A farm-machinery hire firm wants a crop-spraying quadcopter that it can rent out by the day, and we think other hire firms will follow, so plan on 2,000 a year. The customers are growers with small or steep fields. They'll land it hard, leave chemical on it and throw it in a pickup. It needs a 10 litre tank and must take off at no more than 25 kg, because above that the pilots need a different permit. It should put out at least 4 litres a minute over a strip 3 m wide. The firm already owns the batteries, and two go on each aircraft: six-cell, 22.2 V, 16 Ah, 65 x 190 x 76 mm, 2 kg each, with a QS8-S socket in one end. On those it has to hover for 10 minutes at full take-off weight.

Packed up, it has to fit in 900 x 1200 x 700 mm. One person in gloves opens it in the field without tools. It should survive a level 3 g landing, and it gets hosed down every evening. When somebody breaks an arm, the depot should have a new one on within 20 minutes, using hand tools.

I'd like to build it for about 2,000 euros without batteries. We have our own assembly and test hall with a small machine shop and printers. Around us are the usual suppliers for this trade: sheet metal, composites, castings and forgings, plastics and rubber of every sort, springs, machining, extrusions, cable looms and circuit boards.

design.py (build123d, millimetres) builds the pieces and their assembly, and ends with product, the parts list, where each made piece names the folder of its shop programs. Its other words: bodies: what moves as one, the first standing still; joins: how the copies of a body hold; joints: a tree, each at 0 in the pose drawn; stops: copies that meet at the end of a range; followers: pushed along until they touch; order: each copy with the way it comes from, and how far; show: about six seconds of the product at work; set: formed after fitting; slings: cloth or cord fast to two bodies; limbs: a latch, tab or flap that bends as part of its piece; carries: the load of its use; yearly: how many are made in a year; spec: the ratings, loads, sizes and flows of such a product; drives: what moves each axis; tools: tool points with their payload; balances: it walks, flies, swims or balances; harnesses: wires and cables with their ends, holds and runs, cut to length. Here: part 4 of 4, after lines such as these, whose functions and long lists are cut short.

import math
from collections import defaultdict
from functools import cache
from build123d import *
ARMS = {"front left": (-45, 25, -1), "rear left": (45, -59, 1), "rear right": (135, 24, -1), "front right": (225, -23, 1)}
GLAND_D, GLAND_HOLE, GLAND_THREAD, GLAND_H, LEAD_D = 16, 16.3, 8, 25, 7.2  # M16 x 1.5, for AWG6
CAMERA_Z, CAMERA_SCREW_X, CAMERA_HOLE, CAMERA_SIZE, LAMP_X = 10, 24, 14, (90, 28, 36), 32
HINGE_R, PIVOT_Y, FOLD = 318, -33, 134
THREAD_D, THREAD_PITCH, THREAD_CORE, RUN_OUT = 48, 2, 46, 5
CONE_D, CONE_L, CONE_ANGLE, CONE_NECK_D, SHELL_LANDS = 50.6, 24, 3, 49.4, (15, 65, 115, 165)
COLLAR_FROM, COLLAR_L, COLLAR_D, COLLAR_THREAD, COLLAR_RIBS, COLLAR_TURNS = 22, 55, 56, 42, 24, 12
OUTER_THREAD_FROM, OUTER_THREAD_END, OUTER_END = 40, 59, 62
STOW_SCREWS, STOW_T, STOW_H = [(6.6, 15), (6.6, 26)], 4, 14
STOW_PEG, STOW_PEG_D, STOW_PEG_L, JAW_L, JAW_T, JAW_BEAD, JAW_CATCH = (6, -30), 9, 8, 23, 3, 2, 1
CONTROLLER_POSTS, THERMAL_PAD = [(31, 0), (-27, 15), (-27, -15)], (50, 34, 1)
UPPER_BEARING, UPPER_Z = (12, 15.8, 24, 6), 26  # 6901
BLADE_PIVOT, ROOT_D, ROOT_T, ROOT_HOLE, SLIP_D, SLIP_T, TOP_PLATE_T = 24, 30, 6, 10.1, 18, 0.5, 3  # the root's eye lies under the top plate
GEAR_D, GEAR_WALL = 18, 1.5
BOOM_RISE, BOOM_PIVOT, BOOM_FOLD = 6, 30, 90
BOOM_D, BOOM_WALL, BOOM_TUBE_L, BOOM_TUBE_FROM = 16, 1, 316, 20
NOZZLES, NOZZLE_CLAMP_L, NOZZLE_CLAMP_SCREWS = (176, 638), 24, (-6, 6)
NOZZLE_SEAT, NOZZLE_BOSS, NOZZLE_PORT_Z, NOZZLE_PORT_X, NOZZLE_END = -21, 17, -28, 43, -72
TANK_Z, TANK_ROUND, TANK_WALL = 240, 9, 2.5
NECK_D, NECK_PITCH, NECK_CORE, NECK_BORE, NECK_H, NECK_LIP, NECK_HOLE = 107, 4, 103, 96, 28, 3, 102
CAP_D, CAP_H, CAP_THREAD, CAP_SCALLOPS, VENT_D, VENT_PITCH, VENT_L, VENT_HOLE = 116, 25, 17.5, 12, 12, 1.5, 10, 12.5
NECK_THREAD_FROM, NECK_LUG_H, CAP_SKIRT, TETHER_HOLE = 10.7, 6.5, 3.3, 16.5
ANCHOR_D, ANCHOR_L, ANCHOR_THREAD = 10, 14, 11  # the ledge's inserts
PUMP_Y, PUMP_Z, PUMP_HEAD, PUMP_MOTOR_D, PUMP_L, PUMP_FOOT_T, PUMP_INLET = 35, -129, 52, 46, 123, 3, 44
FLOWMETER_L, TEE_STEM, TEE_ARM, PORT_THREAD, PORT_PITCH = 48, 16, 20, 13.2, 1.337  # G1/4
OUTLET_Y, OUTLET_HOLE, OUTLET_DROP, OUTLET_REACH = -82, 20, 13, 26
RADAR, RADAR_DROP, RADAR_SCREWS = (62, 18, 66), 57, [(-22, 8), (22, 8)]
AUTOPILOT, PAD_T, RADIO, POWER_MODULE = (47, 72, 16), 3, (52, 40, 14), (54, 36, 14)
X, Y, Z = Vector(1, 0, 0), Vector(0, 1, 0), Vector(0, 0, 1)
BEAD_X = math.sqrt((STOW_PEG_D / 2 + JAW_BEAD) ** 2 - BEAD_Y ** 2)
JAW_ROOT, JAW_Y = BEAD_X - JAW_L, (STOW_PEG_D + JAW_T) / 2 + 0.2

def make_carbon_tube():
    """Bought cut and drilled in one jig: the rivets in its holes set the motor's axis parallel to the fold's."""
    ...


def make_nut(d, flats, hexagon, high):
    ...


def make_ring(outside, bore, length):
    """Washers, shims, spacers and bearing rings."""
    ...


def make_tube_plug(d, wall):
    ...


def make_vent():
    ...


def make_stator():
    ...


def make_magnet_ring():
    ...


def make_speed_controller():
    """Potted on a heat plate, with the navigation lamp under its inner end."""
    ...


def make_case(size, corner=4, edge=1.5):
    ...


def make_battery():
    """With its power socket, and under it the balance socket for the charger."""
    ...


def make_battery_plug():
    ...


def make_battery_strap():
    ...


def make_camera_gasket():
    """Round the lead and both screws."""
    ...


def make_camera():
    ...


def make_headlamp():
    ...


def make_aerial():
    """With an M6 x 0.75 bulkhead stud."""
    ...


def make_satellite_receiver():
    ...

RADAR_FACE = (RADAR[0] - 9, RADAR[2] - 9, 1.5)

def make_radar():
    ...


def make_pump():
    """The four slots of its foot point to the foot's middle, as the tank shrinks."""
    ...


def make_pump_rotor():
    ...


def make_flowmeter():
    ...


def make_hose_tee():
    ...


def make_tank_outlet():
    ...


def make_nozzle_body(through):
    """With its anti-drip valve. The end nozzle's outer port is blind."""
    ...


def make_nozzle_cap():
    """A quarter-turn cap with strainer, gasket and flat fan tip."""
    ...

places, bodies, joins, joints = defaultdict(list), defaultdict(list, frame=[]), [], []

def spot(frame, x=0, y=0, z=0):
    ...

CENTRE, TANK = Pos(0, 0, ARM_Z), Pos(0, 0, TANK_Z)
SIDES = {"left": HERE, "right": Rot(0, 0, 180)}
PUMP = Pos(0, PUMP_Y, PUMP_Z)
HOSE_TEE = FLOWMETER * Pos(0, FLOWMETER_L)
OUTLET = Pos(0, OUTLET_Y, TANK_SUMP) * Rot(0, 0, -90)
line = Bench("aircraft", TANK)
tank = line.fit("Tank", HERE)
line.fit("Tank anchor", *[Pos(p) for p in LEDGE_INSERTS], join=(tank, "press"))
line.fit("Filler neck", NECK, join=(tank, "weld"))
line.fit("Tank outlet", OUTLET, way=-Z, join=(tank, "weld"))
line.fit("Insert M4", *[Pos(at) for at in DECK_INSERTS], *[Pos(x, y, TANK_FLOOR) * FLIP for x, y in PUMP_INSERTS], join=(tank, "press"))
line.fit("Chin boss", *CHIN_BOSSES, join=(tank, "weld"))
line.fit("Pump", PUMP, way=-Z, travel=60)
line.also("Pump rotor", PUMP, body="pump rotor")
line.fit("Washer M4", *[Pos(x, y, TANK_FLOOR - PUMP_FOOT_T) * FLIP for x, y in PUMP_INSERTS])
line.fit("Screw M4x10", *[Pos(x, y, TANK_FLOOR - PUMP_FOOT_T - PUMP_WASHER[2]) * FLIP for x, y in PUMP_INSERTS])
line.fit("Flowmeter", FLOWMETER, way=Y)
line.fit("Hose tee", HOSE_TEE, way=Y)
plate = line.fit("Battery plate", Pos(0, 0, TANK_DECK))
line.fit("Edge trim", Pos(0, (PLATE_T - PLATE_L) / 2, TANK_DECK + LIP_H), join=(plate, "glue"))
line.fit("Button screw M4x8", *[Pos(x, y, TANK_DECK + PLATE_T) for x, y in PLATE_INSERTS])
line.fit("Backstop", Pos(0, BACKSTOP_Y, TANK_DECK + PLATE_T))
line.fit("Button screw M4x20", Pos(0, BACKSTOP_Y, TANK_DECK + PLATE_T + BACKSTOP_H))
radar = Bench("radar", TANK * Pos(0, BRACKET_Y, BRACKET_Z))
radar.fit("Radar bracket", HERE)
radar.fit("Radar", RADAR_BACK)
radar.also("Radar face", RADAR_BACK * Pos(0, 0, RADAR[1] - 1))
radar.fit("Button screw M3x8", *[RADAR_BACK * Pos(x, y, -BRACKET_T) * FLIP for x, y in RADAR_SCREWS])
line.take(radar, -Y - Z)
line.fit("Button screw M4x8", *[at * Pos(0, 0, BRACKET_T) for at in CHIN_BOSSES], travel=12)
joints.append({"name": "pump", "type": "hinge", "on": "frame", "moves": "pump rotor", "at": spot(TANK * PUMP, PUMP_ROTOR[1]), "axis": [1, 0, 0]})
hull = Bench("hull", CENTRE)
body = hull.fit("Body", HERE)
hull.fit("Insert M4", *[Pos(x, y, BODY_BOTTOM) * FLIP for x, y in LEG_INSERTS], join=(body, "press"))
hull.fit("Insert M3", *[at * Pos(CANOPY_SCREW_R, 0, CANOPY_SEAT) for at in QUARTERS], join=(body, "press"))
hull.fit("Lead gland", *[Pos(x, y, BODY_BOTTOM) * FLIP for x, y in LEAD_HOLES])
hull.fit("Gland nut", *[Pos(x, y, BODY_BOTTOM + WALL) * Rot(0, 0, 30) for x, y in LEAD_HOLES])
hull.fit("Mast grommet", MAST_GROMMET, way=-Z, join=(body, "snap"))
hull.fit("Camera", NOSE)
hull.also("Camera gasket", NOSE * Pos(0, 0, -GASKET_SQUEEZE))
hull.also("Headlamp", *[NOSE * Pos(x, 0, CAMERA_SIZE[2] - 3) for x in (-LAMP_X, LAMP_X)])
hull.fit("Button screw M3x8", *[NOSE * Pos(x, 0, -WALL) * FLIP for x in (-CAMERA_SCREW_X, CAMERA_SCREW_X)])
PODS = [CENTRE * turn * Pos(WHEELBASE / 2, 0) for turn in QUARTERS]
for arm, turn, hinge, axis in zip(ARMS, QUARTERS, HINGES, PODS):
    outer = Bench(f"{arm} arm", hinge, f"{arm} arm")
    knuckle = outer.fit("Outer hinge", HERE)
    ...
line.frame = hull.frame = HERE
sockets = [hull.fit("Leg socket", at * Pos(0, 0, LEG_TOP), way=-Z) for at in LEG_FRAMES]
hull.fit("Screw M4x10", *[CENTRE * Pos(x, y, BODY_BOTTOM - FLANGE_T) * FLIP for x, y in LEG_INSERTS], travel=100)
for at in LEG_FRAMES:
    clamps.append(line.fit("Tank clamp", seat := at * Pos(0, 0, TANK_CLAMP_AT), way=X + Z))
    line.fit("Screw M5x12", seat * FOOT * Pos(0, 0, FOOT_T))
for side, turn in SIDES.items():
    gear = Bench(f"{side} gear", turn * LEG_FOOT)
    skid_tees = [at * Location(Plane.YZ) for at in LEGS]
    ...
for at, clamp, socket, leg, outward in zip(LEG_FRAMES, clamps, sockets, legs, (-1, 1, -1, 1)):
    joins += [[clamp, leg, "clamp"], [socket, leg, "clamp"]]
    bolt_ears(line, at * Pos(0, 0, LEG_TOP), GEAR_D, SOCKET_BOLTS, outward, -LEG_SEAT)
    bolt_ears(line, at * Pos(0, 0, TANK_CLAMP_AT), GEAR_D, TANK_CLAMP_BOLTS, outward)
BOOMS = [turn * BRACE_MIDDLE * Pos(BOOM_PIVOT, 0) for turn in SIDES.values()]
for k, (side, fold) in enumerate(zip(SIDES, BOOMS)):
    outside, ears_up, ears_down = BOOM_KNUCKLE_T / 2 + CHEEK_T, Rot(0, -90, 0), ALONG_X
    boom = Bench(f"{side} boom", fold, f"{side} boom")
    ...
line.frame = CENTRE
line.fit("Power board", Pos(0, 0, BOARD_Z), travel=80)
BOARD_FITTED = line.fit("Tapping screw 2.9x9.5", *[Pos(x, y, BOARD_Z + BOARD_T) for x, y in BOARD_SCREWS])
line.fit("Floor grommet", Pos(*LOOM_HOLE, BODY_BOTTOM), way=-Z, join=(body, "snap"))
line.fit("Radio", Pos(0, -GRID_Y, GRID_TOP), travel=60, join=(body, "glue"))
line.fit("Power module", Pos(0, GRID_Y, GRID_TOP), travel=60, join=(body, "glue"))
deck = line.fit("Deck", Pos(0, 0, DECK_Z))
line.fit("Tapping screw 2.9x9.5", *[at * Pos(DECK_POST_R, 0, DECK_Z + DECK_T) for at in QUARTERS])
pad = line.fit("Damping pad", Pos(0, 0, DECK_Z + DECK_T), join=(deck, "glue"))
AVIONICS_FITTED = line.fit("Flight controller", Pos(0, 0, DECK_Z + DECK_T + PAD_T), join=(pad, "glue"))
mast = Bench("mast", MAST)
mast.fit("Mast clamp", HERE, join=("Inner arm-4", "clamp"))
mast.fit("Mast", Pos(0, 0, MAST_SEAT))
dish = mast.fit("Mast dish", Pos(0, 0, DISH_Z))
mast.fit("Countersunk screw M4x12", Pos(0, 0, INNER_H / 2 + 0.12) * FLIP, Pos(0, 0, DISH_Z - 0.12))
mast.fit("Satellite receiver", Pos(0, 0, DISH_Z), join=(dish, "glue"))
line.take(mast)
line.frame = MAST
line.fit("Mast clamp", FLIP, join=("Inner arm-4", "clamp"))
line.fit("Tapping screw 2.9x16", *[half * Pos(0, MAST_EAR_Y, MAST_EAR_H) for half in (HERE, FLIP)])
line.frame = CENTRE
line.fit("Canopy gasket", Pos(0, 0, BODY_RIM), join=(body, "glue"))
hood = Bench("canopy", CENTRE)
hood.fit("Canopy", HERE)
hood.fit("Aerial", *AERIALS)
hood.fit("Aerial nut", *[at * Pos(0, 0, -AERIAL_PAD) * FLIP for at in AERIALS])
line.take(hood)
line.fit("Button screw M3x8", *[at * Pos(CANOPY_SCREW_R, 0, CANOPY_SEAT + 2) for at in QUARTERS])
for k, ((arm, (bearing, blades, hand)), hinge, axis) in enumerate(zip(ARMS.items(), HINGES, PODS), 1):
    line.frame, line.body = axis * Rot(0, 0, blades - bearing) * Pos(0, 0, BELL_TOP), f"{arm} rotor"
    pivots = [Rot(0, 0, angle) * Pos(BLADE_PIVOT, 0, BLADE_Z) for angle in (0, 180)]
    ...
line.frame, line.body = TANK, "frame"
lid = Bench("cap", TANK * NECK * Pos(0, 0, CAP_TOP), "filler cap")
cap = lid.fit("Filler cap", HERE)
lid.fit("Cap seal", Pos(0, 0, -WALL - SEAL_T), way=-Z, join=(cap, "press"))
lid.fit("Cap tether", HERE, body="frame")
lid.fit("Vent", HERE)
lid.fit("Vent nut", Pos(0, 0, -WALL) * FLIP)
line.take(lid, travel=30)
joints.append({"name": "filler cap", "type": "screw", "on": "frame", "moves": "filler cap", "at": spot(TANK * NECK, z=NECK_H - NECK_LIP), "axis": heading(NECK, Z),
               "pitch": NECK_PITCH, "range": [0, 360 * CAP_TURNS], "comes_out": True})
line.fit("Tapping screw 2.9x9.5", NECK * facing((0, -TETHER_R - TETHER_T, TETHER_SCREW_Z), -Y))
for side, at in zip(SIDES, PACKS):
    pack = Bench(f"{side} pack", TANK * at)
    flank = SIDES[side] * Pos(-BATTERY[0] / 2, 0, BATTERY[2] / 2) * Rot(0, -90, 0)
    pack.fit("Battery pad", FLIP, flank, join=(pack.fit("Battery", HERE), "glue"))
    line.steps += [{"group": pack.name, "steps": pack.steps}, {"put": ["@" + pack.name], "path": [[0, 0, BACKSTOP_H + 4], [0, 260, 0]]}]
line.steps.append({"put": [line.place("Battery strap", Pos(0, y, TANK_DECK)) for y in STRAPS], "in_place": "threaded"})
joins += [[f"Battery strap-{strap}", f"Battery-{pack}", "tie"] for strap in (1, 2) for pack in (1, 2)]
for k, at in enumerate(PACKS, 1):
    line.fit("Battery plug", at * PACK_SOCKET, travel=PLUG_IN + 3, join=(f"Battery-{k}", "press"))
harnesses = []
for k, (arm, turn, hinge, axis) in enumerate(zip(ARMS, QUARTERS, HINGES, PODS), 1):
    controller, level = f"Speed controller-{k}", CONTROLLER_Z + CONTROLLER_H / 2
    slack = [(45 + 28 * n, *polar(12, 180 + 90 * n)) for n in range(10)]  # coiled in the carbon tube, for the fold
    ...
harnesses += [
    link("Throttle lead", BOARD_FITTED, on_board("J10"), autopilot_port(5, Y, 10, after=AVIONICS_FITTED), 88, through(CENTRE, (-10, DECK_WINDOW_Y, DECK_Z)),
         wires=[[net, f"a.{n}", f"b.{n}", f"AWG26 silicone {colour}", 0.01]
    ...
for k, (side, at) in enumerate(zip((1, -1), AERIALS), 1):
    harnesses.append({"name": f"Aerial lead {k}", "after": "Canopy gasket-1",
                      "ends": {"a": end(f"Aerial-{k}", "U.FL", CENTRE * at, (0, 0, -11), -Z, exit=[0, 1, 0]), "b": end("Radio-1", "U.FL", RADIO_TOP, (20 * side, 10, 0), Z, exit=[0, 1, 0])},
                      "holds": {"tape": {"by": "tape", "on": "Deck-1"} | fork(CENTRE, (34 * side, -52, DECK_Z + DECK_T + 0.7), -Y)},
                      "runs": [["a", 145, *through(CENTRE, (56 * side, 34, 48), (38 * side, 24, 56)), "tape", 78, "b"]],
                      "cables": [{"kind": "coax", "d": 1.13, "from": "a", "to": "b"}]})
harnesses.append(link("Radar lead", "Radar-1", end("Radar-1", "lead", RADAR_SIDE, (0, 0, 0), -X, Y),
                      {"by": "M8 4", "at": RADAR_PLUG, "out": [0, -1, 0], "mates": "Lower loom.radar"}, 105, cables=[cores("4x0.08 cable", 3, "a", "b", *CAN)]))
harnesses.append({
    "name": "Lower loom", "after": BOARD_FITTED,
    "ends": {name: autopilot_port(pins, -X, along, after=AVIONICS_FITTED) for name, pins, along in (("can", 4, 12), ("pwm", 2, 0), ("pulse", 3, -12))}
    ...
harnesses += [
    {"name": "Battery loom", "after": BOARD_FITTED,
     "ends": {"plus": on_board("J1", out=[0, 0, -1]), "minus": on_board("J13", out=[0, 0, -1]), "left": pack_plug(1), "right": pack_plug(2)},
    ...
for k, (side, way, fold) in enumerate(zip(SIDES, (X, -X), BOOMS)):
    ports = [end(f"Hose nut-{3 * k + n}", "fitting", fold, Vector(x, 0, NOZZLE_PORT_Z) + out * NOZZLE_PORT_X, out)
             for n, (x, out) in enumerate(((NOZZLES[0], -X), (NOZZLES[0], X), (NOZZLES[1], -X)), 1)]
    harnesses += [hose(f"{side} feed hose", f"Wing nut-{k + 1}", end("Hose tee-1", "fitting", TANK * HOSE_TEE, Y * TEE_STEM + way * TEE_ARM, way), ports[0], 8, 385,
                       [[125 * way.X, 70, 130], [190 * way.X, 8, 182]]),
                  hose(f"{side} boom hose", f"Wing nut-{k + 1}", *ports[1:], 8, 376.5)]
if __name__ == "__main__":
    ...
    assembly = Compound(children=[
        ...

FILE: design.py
        *[at * make_case(THERMAL_PAD, edge=0) for at in places["Thermal pad"]],  # Thermal pad
        *[at * make_tube_plug(GEAR_D, GEAR_WALL) for at in places["Skid plug"]],  # Skid plug
        *[at * make_tube_plug(BOOM_D, BOOM_WALL) for at in places["Boom plug"]],  # Boom plug
        *[at * make_carbon_tube() for at in places["Carbon tube"]],  # Carbon tube
        *[at * make_stator() for at in places["Stator"]],  # Stator
        *[at * make_magnet_ring() for at in places["Magnet ring"]],  # Magnet ring
        *[at * make_speed_controller() for at in places["Speed controller"]],  # Speed controller
        *[at * make_case(AUTOPILOT) for at in places["Flight controller"]],  # Flight controller
        *[at * make_case(RADIO) for at in places["Radio"]],  # Radio
        *[at * make_case(POWER_MODULE) for at in places["Power module"]],  # Power module
        *[at * make_satellite_receiver() for at in places["Satellite receiver"]],  # Satellite receiver
        *[at * make_aerial() for at in places["Aerial"]],  # Aerial
        *[at * make_camera() for at in places["Camera"]],  # Camera
        *[at * make_camera_gasket() for at in places["Camera gasket"]],  # Camera gasket
        *[at * make_headlamp() for at in places["Headlamp"]],  # Headlamp
        *[at * make_radar() for at in places["Radar"]],  # Radar
        *[at * make_case(RADAR_FACE, edge=0) for at in places["Radar face"]],  # Radar face
        *[at * make_battery() for at in places["Battery"]],  # Battery
        *[at * make_battery_plug() for at in places["Battery plug"]],  # Battery plug
        *[at * make_battery_strap() for at in places["Battery strap"]],  # Battery strap
        *[at * make_pump() for at in places["Pump"]],  # Pump
        *[at * make_pump_rotor() for at in places["Pump rotor"]],  # Pump rotor
        *[at * make_flowmeter() for at in places["Flowmeter"]],  # Flowmeter
        *[at * make_hose_tee() for at in places["Hose tee"]],  # Hose tee
        *[at * make_tank_outlet() for at in places["Tank outlet"]],  # Tank outlet
        *[at * make_vent() for at in places["Vent"]],  # Vent
        *[at * make_nut(VENT_D, 17, 5, 5) for at in places["Vent nut"]],  # Vent nut
        *[at * make_nozzle_body(True) for at in places["Nozzle body"]],  # Nozzle body
        *[at * make_nozzle_body(False) for at in places["End nozzle body"]],  # End nozzle body
        *[at * make_nozzle_cap() for at in places["Nozzle cap"]],  # Nozzle cap
        *[at * make_nut(5, 12, 6, 8) for at in places["Hose nut"]],  # Hose nut
        *[at * make_ring(SLIP_D, ROOT_HOLE, SLIP_T) for at in places["Slip washer"]],  # Slip washer
    ])


def thread(male, d, pitch, start, end):
    return {"male": male, "d": d, "pitch": pitch, "from": list(start), "to": list(end)}


def made(folder, material, finish, *threads):
    return {"folder": folder, "material": material, "finish": finish} | ({"threads": threads} if threads else {})


def unit(name, finish, material, grams, *threads):
    return {"bought": name, "finish": finish, "material": material, "grams": grams} | ({"threads": threads} if threads else {})


def stainless(name):
    return {"bought": name, "finish": "stainless steel", "material": "stainless steel 304"}


NYLON, ALLOY, DIE_CAST = "PA6-GF30", "aluminium 6061-T6", "aluminium A380"
BLACK, PAINTED, ANODISED = "black plastic", "black paint", "black anodised"
MOTOR = "frameless outrunner motor 8120, 100 rpm/V, 48 V 3000 W"
CAMERA = "pilot's camera with two lamps 5 V 4 W"
OBSTACLE_RADAR = "24 GHz obstacle radar, CAN, 5 V 1.5 W"
DIAPHRAGM_PUMP = "diaphragm pump with brushless motor, controller and M12 socket, 5 L/min, 48 V 60 W"
NOZZLE = "flat fan spray nozzle 110-03 with square lug, anti-drip valve and 8 mm hose ports"
# A rotor lifts 61 N at 2650 rpm and 2.2 N m, and 150 N at 4200 rpm and 5.6 N m, which takes 45.5 V.
# The payload is a full tank; within the frame's take-off limit of 25 kg it is filled to 8.2 litres
PEAK_THRUST, PAYLOAD_KG = 150, 10
FOLDS = [joint for joint in joints if "after" in joint]
STOWED = [[f"Stowage clip-{k or len(ARMS)}", f"Pod cover-{k + 1}"] for k in range(len(ARMS))]
JAWS = [(f"{arm} clip jaw {n}", pair, places["Stowage clip"][k - 1], side) for k, (arm, pair) in enumerate(zip(ARMS, STOWED)) for n, side in enumerate((1, -1), 1)]
SPIN = {f"{arm} rotor": 1800 * hand for arm, (_, _, hand) in ARMS.items()}

product = {
    "name": "Folding crop-spraying quadcopter, 10 L",
    "yearly": 2000,
    "pieces": {
        "Body": made("body", NYLON, BLACK),
        "Canopy": made("canopy", "ASA", "#e0202a plastic"),
        "Canopy gasket": made("canopy_gasket", "foam", "black rubber"),
        "Deck": made("deck", "phenolic laminate", BLACK),
        "Power board": made("power_board", "FR4", "green plastic"),
        "Damping pad": made("damping_pad", "foam", "grey rubber"),
        "Inner arm": made("inner_arm", "aluminium 6063-T6", ANODISED),
        "Root ring": made("root_ring", "rubber EPDM", "black rubber"),
        "Arm seal": made("arm_seal", "rubber EPDM", "black rubber"),
        "Inner hinge": made("inner_hinge", "PA66+PA6I/6T-GF50", BLACK),
        "Outer hinge": made("outer_hinge", NYLON, BLACK, thread(True, THREAD_D, THREAD_PITCH, X * OUTER_THREAD_FROM, X * OUTER_THREAD_END)),
        "Hinge bush": made("hinge_bush", "brass C360", "brass"),
        "Lock collar": made("lock_collar", NYLON, BLACK, thread(False, THREAD_D, THREAD_PITCH, Z * CONE_L, Z * COLLAR_THREAD)),
        "Stowage clip": made("stowage_clip", NYLON, BLACK),
        "Pod base": made("pod_base", DIE_CAST, PAINTED),
        "Clamp cap": made("clamp_cap", DIE_CAST, PAINTED),
        "Pod cover": made("pod_cover", DIE_CAST, PAINTED),
        "Pod gasket": made("pod_gasket", "rubber EPDM", "black rubber"),
        "Lamp lens": made("lamp_lens", "PC", "clear"),
        "Bearing retainer": made("bearing_retainer", "stainless steel 304", "stainless steel"),
        "Bearing spacer": made("bearing_spacer", ALLOY, "aluminium"),
        "Bell": made("bell", ALLOY, ANODISED),
        "Motor shaft": made("motor_shaft", "stainless steel 420", "stainless steel"),
        "Propeller hub": made("propeller_hub", DIE_CAST, PAINTED),
        "Hub plate": made("hub_plate", ALLOY, ANODISED),
        "Blade sleeve": made("blade_sleeve", "stainless steel 303", "stainless steel"),
        "Anticlockwise blade": made("anticlockwise_blade", NYLON, "#45484d plastic"),
        "Clockwise blade": made("clockwise_blade", NYLON, "#45484d plastic"),
        "Leg": made("leg", ALLOY, ANODISED),
        "Skid": made("skid", ALLOY, ANODISED),
        "Brace": made("brace", ALLOY, ANODISED),
        "Skid sleeve": made("skid_sleeve", "foam", "black rubber"),
        "Tee half": made("tee_half", NYLON, BLACK),
        "Leg socket": made("leg_socket", NYLON, BLACK),
        "Tank clamp": made("tank_clamp", NYLON, BLACK),
        "Boom tube": made("boom_tube", ALLOY, ANODISED),
        "Boom cheek": made("boom_cheek", NYLON, BLACK),
        "Boom knuckle": made("boom_knuckle", NYLON, BLACK),
        "Boom sleeve": made("boom_sleeve", NYLON, BLACK),
        "Nozzle clamp": made("nozzle_clamp", NYLON, BLACK),
        "Tank": made("tank", "HDPE", "#e9edf0 plastic"),
        "Filler neck": made("filler_neck", "HDPE", "#e9edf0 plastic", thread(True, NECK_D, NECK_PITCH, Z * NECK_THREAD_FROM, Z * (NECK_H - NECK_LIP))),
        "Filler cap": made("filler_cap", "PP", BLACK, thread(False, NECK_D, NECK_PITCH, Z * (CAP_SKIRT - CAP_H), Z * (CAP_THREAD - CAP_H))),
        "Cap seal": made("cap_seal", "foam", "black rubber"),
        "Cap tether": made("cap_tether", "rubber EPDM", "black rubber"),
        "Battery plate": made("battery_plate", "aluminium 5052-H32", "#3c3b38 paint"),
        "Battery pad": made("battery_pad", "foam", "black rubber"),
        "Radar bracket": made("radar_bracket", "aluminium 5052-H32", "aluminium"),
        "Mast clamp": made("mast_clamp", NYLON, BLACK),
        "Mast": made("mast", ALLOY, ANODISED),
        "Mast dish": made("mast_dish", NYLON, BLACK),
        "Screw M3x16": stainless("ISO4762 M3x16"),
        "Screw M3x25": stainless("ISO4762 M3x25"),
        "Screw M4x10": stainless("ISO4762 M4x10"),
        "Screw M4x16": stainless("ISO4762 M4x16"),
        "Screw M4x35": stainless("ISO4762 M4x35"),
        "Screw M4x50": stainless("ISO4762 M4x50"),
        "Screw M5x12": stainless("ISO4762 M5x12"),
        "Hexagon bolt M5x35": stainless("ISO4017 M5x35"),
        "Screw M5x60": stainless("ISO4762 M5x60"),
        "Button screw M3x6": stainless("ISO7380 M3x6"),
        "Button screw M3x8": stainless("ISO7380 M3x8"),
        "Button screw M4x8": stainless("ISO7380 M4x8"),
        "Button screw M4x20": stainless("ISO7380 M4x20"),
        "Countersunk screw M4x12": stainless("ISO10642 M4x12"),
        "Tapping screw 2.9x9.5": stainless("TAPPING 2.9x9.5"),
        "Tapping screw 2.9x13": stainless("TAPPING 2.9x13"),
        "Tapping screw 2.9x16": stainless("TAPPING 2.9x16"),
        "Lock nut M3": stainless("ISO10511 M3"),
        "Lock nut M4": stainless("ISO10511 M4"),
        "Lock nut M5": stainless("ISO7040 M5"),
        "Insert M3": {"bought": "INSERT M3x5"},
        "Insert M4": {"bought": "INSERT M4x6"},
        "Tank anchor": unit("blind knurled and barbed heat-set insert M5, 10 x 19", "brass", "brass C360", 9, thread(False, 5, 0.8, Z * 0, Z * -ANCHOR_THREAD)),
        "Hinge rivet": unit("countersunk blind rivet 4 x 10", "stainless steel", "stainless steel 304", 1) | {"set": True},
        "Pod rivet": unit("blind rivet ISO 15983 4 x 10", "stainless steel", "stainless steel 304", 1) | {"set": True},
        "Collar O-ring": {"bought": "ORING 40x1.5"},
        "Wing nut": unit("self-locking wing nut M5 with nylon insert", "stainless steel", "stainless steel 304", 4, thread(False, 5, 0.8, Z * 0, Z * 6.5)),
        "Aerial nut": stainless("ISO4035 M6x0.75"),
        "Washer M4": stainless("ISO7089 M4"),
        "Washer M5": unit("thick washer DIN 7349 M5", "stainless steel", "stainless steel 304", 2.4),
        "Blade bolt": unit("propeller bolt M6 x 22, plain for 11, with a locking patch", "stainless steel", "stainless steel 304", 7, thread(True, 6, 1, Z * -11, Z * -22)),
        "Blade spring": unit("wave spring washer 10.5 x 18, 1.5 free, 80 N at 0.7", "stainless steel", "stainless spring steel 301", 0.3),
        "Bearing spring": unit("wave spring washer for a 24 mm bearing, 2 free, 30 N at 1", "stainless steel", "stainless spring steel 301", 0.3),
        "Stop pin": unit("grooved pin ISO 8740 4 x 22", "stainless steel", "stainless steel 304", 2.2),
        "Circlip": {"bought": "DIN6799 9"},
        "Shim": unit("shim washer 12 x 17, 0.3 to 0.9 thick", "stainless steel", "stainless steel 304", 0.4),
        "Upper bearing": {"bought": "BEARING 6901"},
        "Upper bearing inner ring": {"bought": "BEARING 6901"},
        "Lower bearing": {"bought": "BEARING 6001"},
        "Lower bearing inner ring": {"bought": "BEARING 6001"},
        "Chin boss": unit("spin-weld boss with a blind stainless M4 insert", "#e9edf0 plastic", "HDPE", 2.5, thread(False, 4, 0.7, Z * 0, Z * -9)),
        "Floor grommet": unit("split grommet for a 14 mm hole, 6 bore", "black rubber", "rubber EPDM", 1),
        "Mast grommet": unit("grommet for an 8 mm hole, 3 bore", "black rubber", "rubber EPDM", 0.4),
        "Phase grommet": unit("three-hole grommet for an 18 x 8 slot", "black rubber", "rubber EPDM", 0.6),
        "Neck grommet": unit("split slide-in grommet for a 15 mm notch", "black rubber", "rubber EPDM", 0.9),
        "Lead gland": unit("cable gland M16 x 1.5 for 4 to 8 mm", BLACK, "PA6", 7, thread(True, GLAND_D, 1.5, Z * 0, Z * -GLAND_THREAD)),
        "Gland nut": unit("plastic gland lock nut M16 x 1.5", BLACK, "PA6", 1, thread(False, GLAND_D, 1.5, Z * 0, Z * 4)),
        "Backstop": unit("nylon spacer 25 x 4.2 x 12", BLACK, "PA6", 6.5),
        "Edge trim": unit("rubber edge trim for 2 mm sheet, 70 long", "black rubber", "rubber EPDM", 1.8),
        "Thermal pad": unit("self-adhesive thermal gap pad 50 x 34 x 1", "grey rubber", "silicone", 4),
        "Skid plug": unit("ribbed end plug for 18 mm tube", BLACK, "LDPE", 1.2),
        "Boom plug": unit("ribbed end plug for 16 mm tube", BLACK, "LDPE", 1),
        "Carbon tube": unit("roll-wrapped carbon fibre tube 40 x 37 x 320, drilled", "#26282c plastic", "carbon fibre", 90),
        "Stator": unit(MOTOR, "copper", "electrical steel M270-35A", 400),
        "Magnet ring": unit(MOTOR, PAINTED, "steel", 145),
        "Speed controller": unit("potted field-oriented speed controller 12S 80 A with navigation lamp", BLACK, "aluminium", 70),
        "Flight controller": unit("agricultural flight controller 5 V 3 W, 8 motor outputs, 2 CAN", "dark grey paint", "aluminium", 87),
        "Radio": unit("2.4 GHz control and video receiver 5 V 2 W", BLACK, "ABS", 40),
        "Power module": unit("power module 12S to 5 V 5 A with voltage sensing", "dark grey paint", "aluminium", 45),
        "Satellite receiver": unit("GNSS receiver with compass 5 V 0.5 W", "white plastic", "ASA", 45),
        "Aerial": unit("2.4 GHz bulkhead whip aerial", BLACK, "ABS", 10, thread(True, 6, 0.75, Z * 0, Z * -11)),
        "Camera": unit(CAMERA, "#2a2b2e plastic", "aluminium", 70, *[thread(False, 3, 0.5, (x, 0, 0), (x, 0, 7)) for x in (-CAMERA_SCREW_X, CAMERA_SCREW_X)]),
        "Camera gasket": unit(CAMERA, "black rubber", "foam", 0.2),
        "Headlamp": unit(CAMERA, "#e8e4cf plastic", "PC", 1),
        "Radar": unit(OBSTACLE_RADAR, BLACK, "aluminium", 85, *[thread(False, 3, 0.5, (x, y, 0), (x, y, 8)) for x, y in RADAR_SCREWS]),
        "Radar face": unit(OBSTACLE_RADAR, "#7d8494 plastic", "PC", 5),
        "Battery": unit("lithium polymer battery 6S 22.2 V 16 Ah 25C with QS8-S and balance sockets", "#232326 plastic", "PVC", 2000),
        "Battery plug": unit("QS8-S polarised two-pole anti-spark plug, 500 V, 110 A, 300 A peak", BLACK, "PA6", 30),
        "Battery strap": unit("hook and loop strap 20 x 600", "black fabric", "fabric", 12),
        "Pump": unit(DIAPHRAGM_PUMP, BLACK, "PP", 300, thread(False, PORT_THREAD, PORT_PITCH, Y * (PUMP_HEAD / 2), Y * (PUMP_HEAD / 2 - 10))),
        "Pump rotor": unit(DIAPHRAGM_PUMP, "steel", "stainless steel 304", 80),
        "Flowmeter": unit("turbine flowmeter G1/4, 0.2 to 6 L/min, 5 V, with M8 socket", BLACK, "acetal (POM)", 40,
                          thread(True, PORT_THREAD, PORT_PITCH, Y * 0, Y * -8), thread(False, PORT_THREAD, PORT_PITCH, Y * FLOWMETER_L, Y * (FLOWMETER_L - 10))),
        "Hose tee": unit("push-in branch tee G1/4 for 8 mm hose", BLACK, "acetal (POM)", 12, thread(True, PORT_THREAD, PORT_PITCH, Y * 0, Y * -8)),
        "Tank outlet": unit("spin-weld outlet elbow with strainer for 12 mm hose", "white plastic", "HDPE", 14),
        "Vent": unit("breather valve M12 x 1.5", BLACK, "PP", 3, thread(True, VENT_D, VENT_PITCH, Z * 0, Z * -VENT_L)),
        "Vent nut": unit("plastic gland lock nut M12 x 1.5", BLACK, "PP", 1, thread(False, VENT_D, VENT_PITCH, Z * 0, Z * 5)),
        "Nozzle body": unit(NOZZLE, BLACK, "acetal (POM)", 32),
        "End nozzle body": unit(NOZZLE, BLACK, "acetal (POM)", 30),
        "Nozzle cap": unit(NOZZLE, "#12a878 plastic", "acetal (POM)", 7),
        "Hose nut": unit(NOZZLE, "stainless steel", "stainless steel 304", 4),
        "Slip washer": unit("PTFE washer 10 x 18 x 0.5", BLACK, "PTFE", 0.2),
    },
    "bodies": bodies,
    "joins": joins,
    "joints": joints,
    "stops": [{"joint": f"{arm} fold", "at": at, "between": pair}
              for k, (arm, stowed) in enumerate(zip(ARMS, STOWED), 1) for at, pair in ((0, [f"Inner hinge-{k}", f"Carbon tube-{k}"]), (FOLD, stowed))]
    + [{"joint": f"{side} boom", "at": at, "between": [f"Boom knuckle-{k}", f"Stop pin-{k}"]} for k, side in enumerate(SIDES, 1) for at in (0, BOOM_FOLD)],
    "slings": [["Cap tether-1", "frame", "filler cap"]],  # a rubber strap, in whose eye the cap turns freely
    "limbs": [{"name": name, "of": pair[0], "box": [[JAW_ROOT + 1, side * JAW_Y - JAW_T - 0.5, -1], [BEAD_X + JAW_T, side * JAW_Y + JAW_T + 0.5, STOW_H + 1]],
               "at": spot(at, JAW_ROOT + 1, side * JAW_Y), "axis": [0, 0, side], "range": [0, 4]} for name, pair, at, side in JAWS],
    "followers": [{"joint": name, "between": pair, "toward": -1} for name, pair, _, _ in JAWS],
    "drives": [{"joint": f"{arm} rotor", "by": [f"Stator-{k}", f"Magnet ring-{k}"], "rated": 2.8, "peak": 6, "speed": 25200} for k, arm in enumerate(ARMS, 1)]
    + [{"joint": "pump", "by": ["Pump-1", "Pump rotor-1"], "rated": 0.16, "peak": 0.3, "speed": 21000}],
    "tools": [{"on": "Tank-1", "at": [0, 0, TANK_Z - 30], "payload_kg": PAYLOAD_KG}],
    "balances": True,
    "harnesses": harnesses,
    "order": line.steps,
    "carries": [{"on": ["Tank-1"], "newtons": 10 * PAYLOAD_KG}],
    "show": [{"move": SPIN | {"pump": 1800}, "seconds": 3.5, "steady": True},
             {"move": {name: value + SPIN.get(name, 0) for fold in FOLDS for name, value in fold["after"].items()}, "seconds": 1.5},
             {"move": {fold["name"]: FOLD for fold in FOLDS} | {f"{side} boom": BOOM_FOLD for side in SIDES}, "seconds": 2}],
    "spec": {"grams": 15300,
             "volts": 44.4,
             "flows": [{"of": "water", "bar": 0, "in": spot(TANK * OUTLET, 0, 0, 30), "out": spot(TANK * OUTLET, 0, OUTLET_REACH - 2, -OUTLET_DROP), "bore": 3},
                       {"of": "water", "bar": 3.5, "in": spot(TANK * PUMP, PUMP_INLET - 2, 0, -8), "out": spot(TANK * HOSE_TEE, TEE_ARM - 2, TEE_STEM), "bore": 4},
                       {"of": "water", "bar": 3.5, "in": spot(BOOMS[0], NOZZLES[0] - NOZZLE_PORT_X + 2, 0, NOZZLE_PORT_Z), "out": spot(BOOMS[0], NOZZLES[0], 0, NOZZLE_END - 8), "bore": 1.5}],
             "loads": [{"on": "Pod base-1", "newtons": PEAK_THRUST, "way": [0, 0, 1], "at": spot(PODS[0], z=UPPER_Z)}]},
}
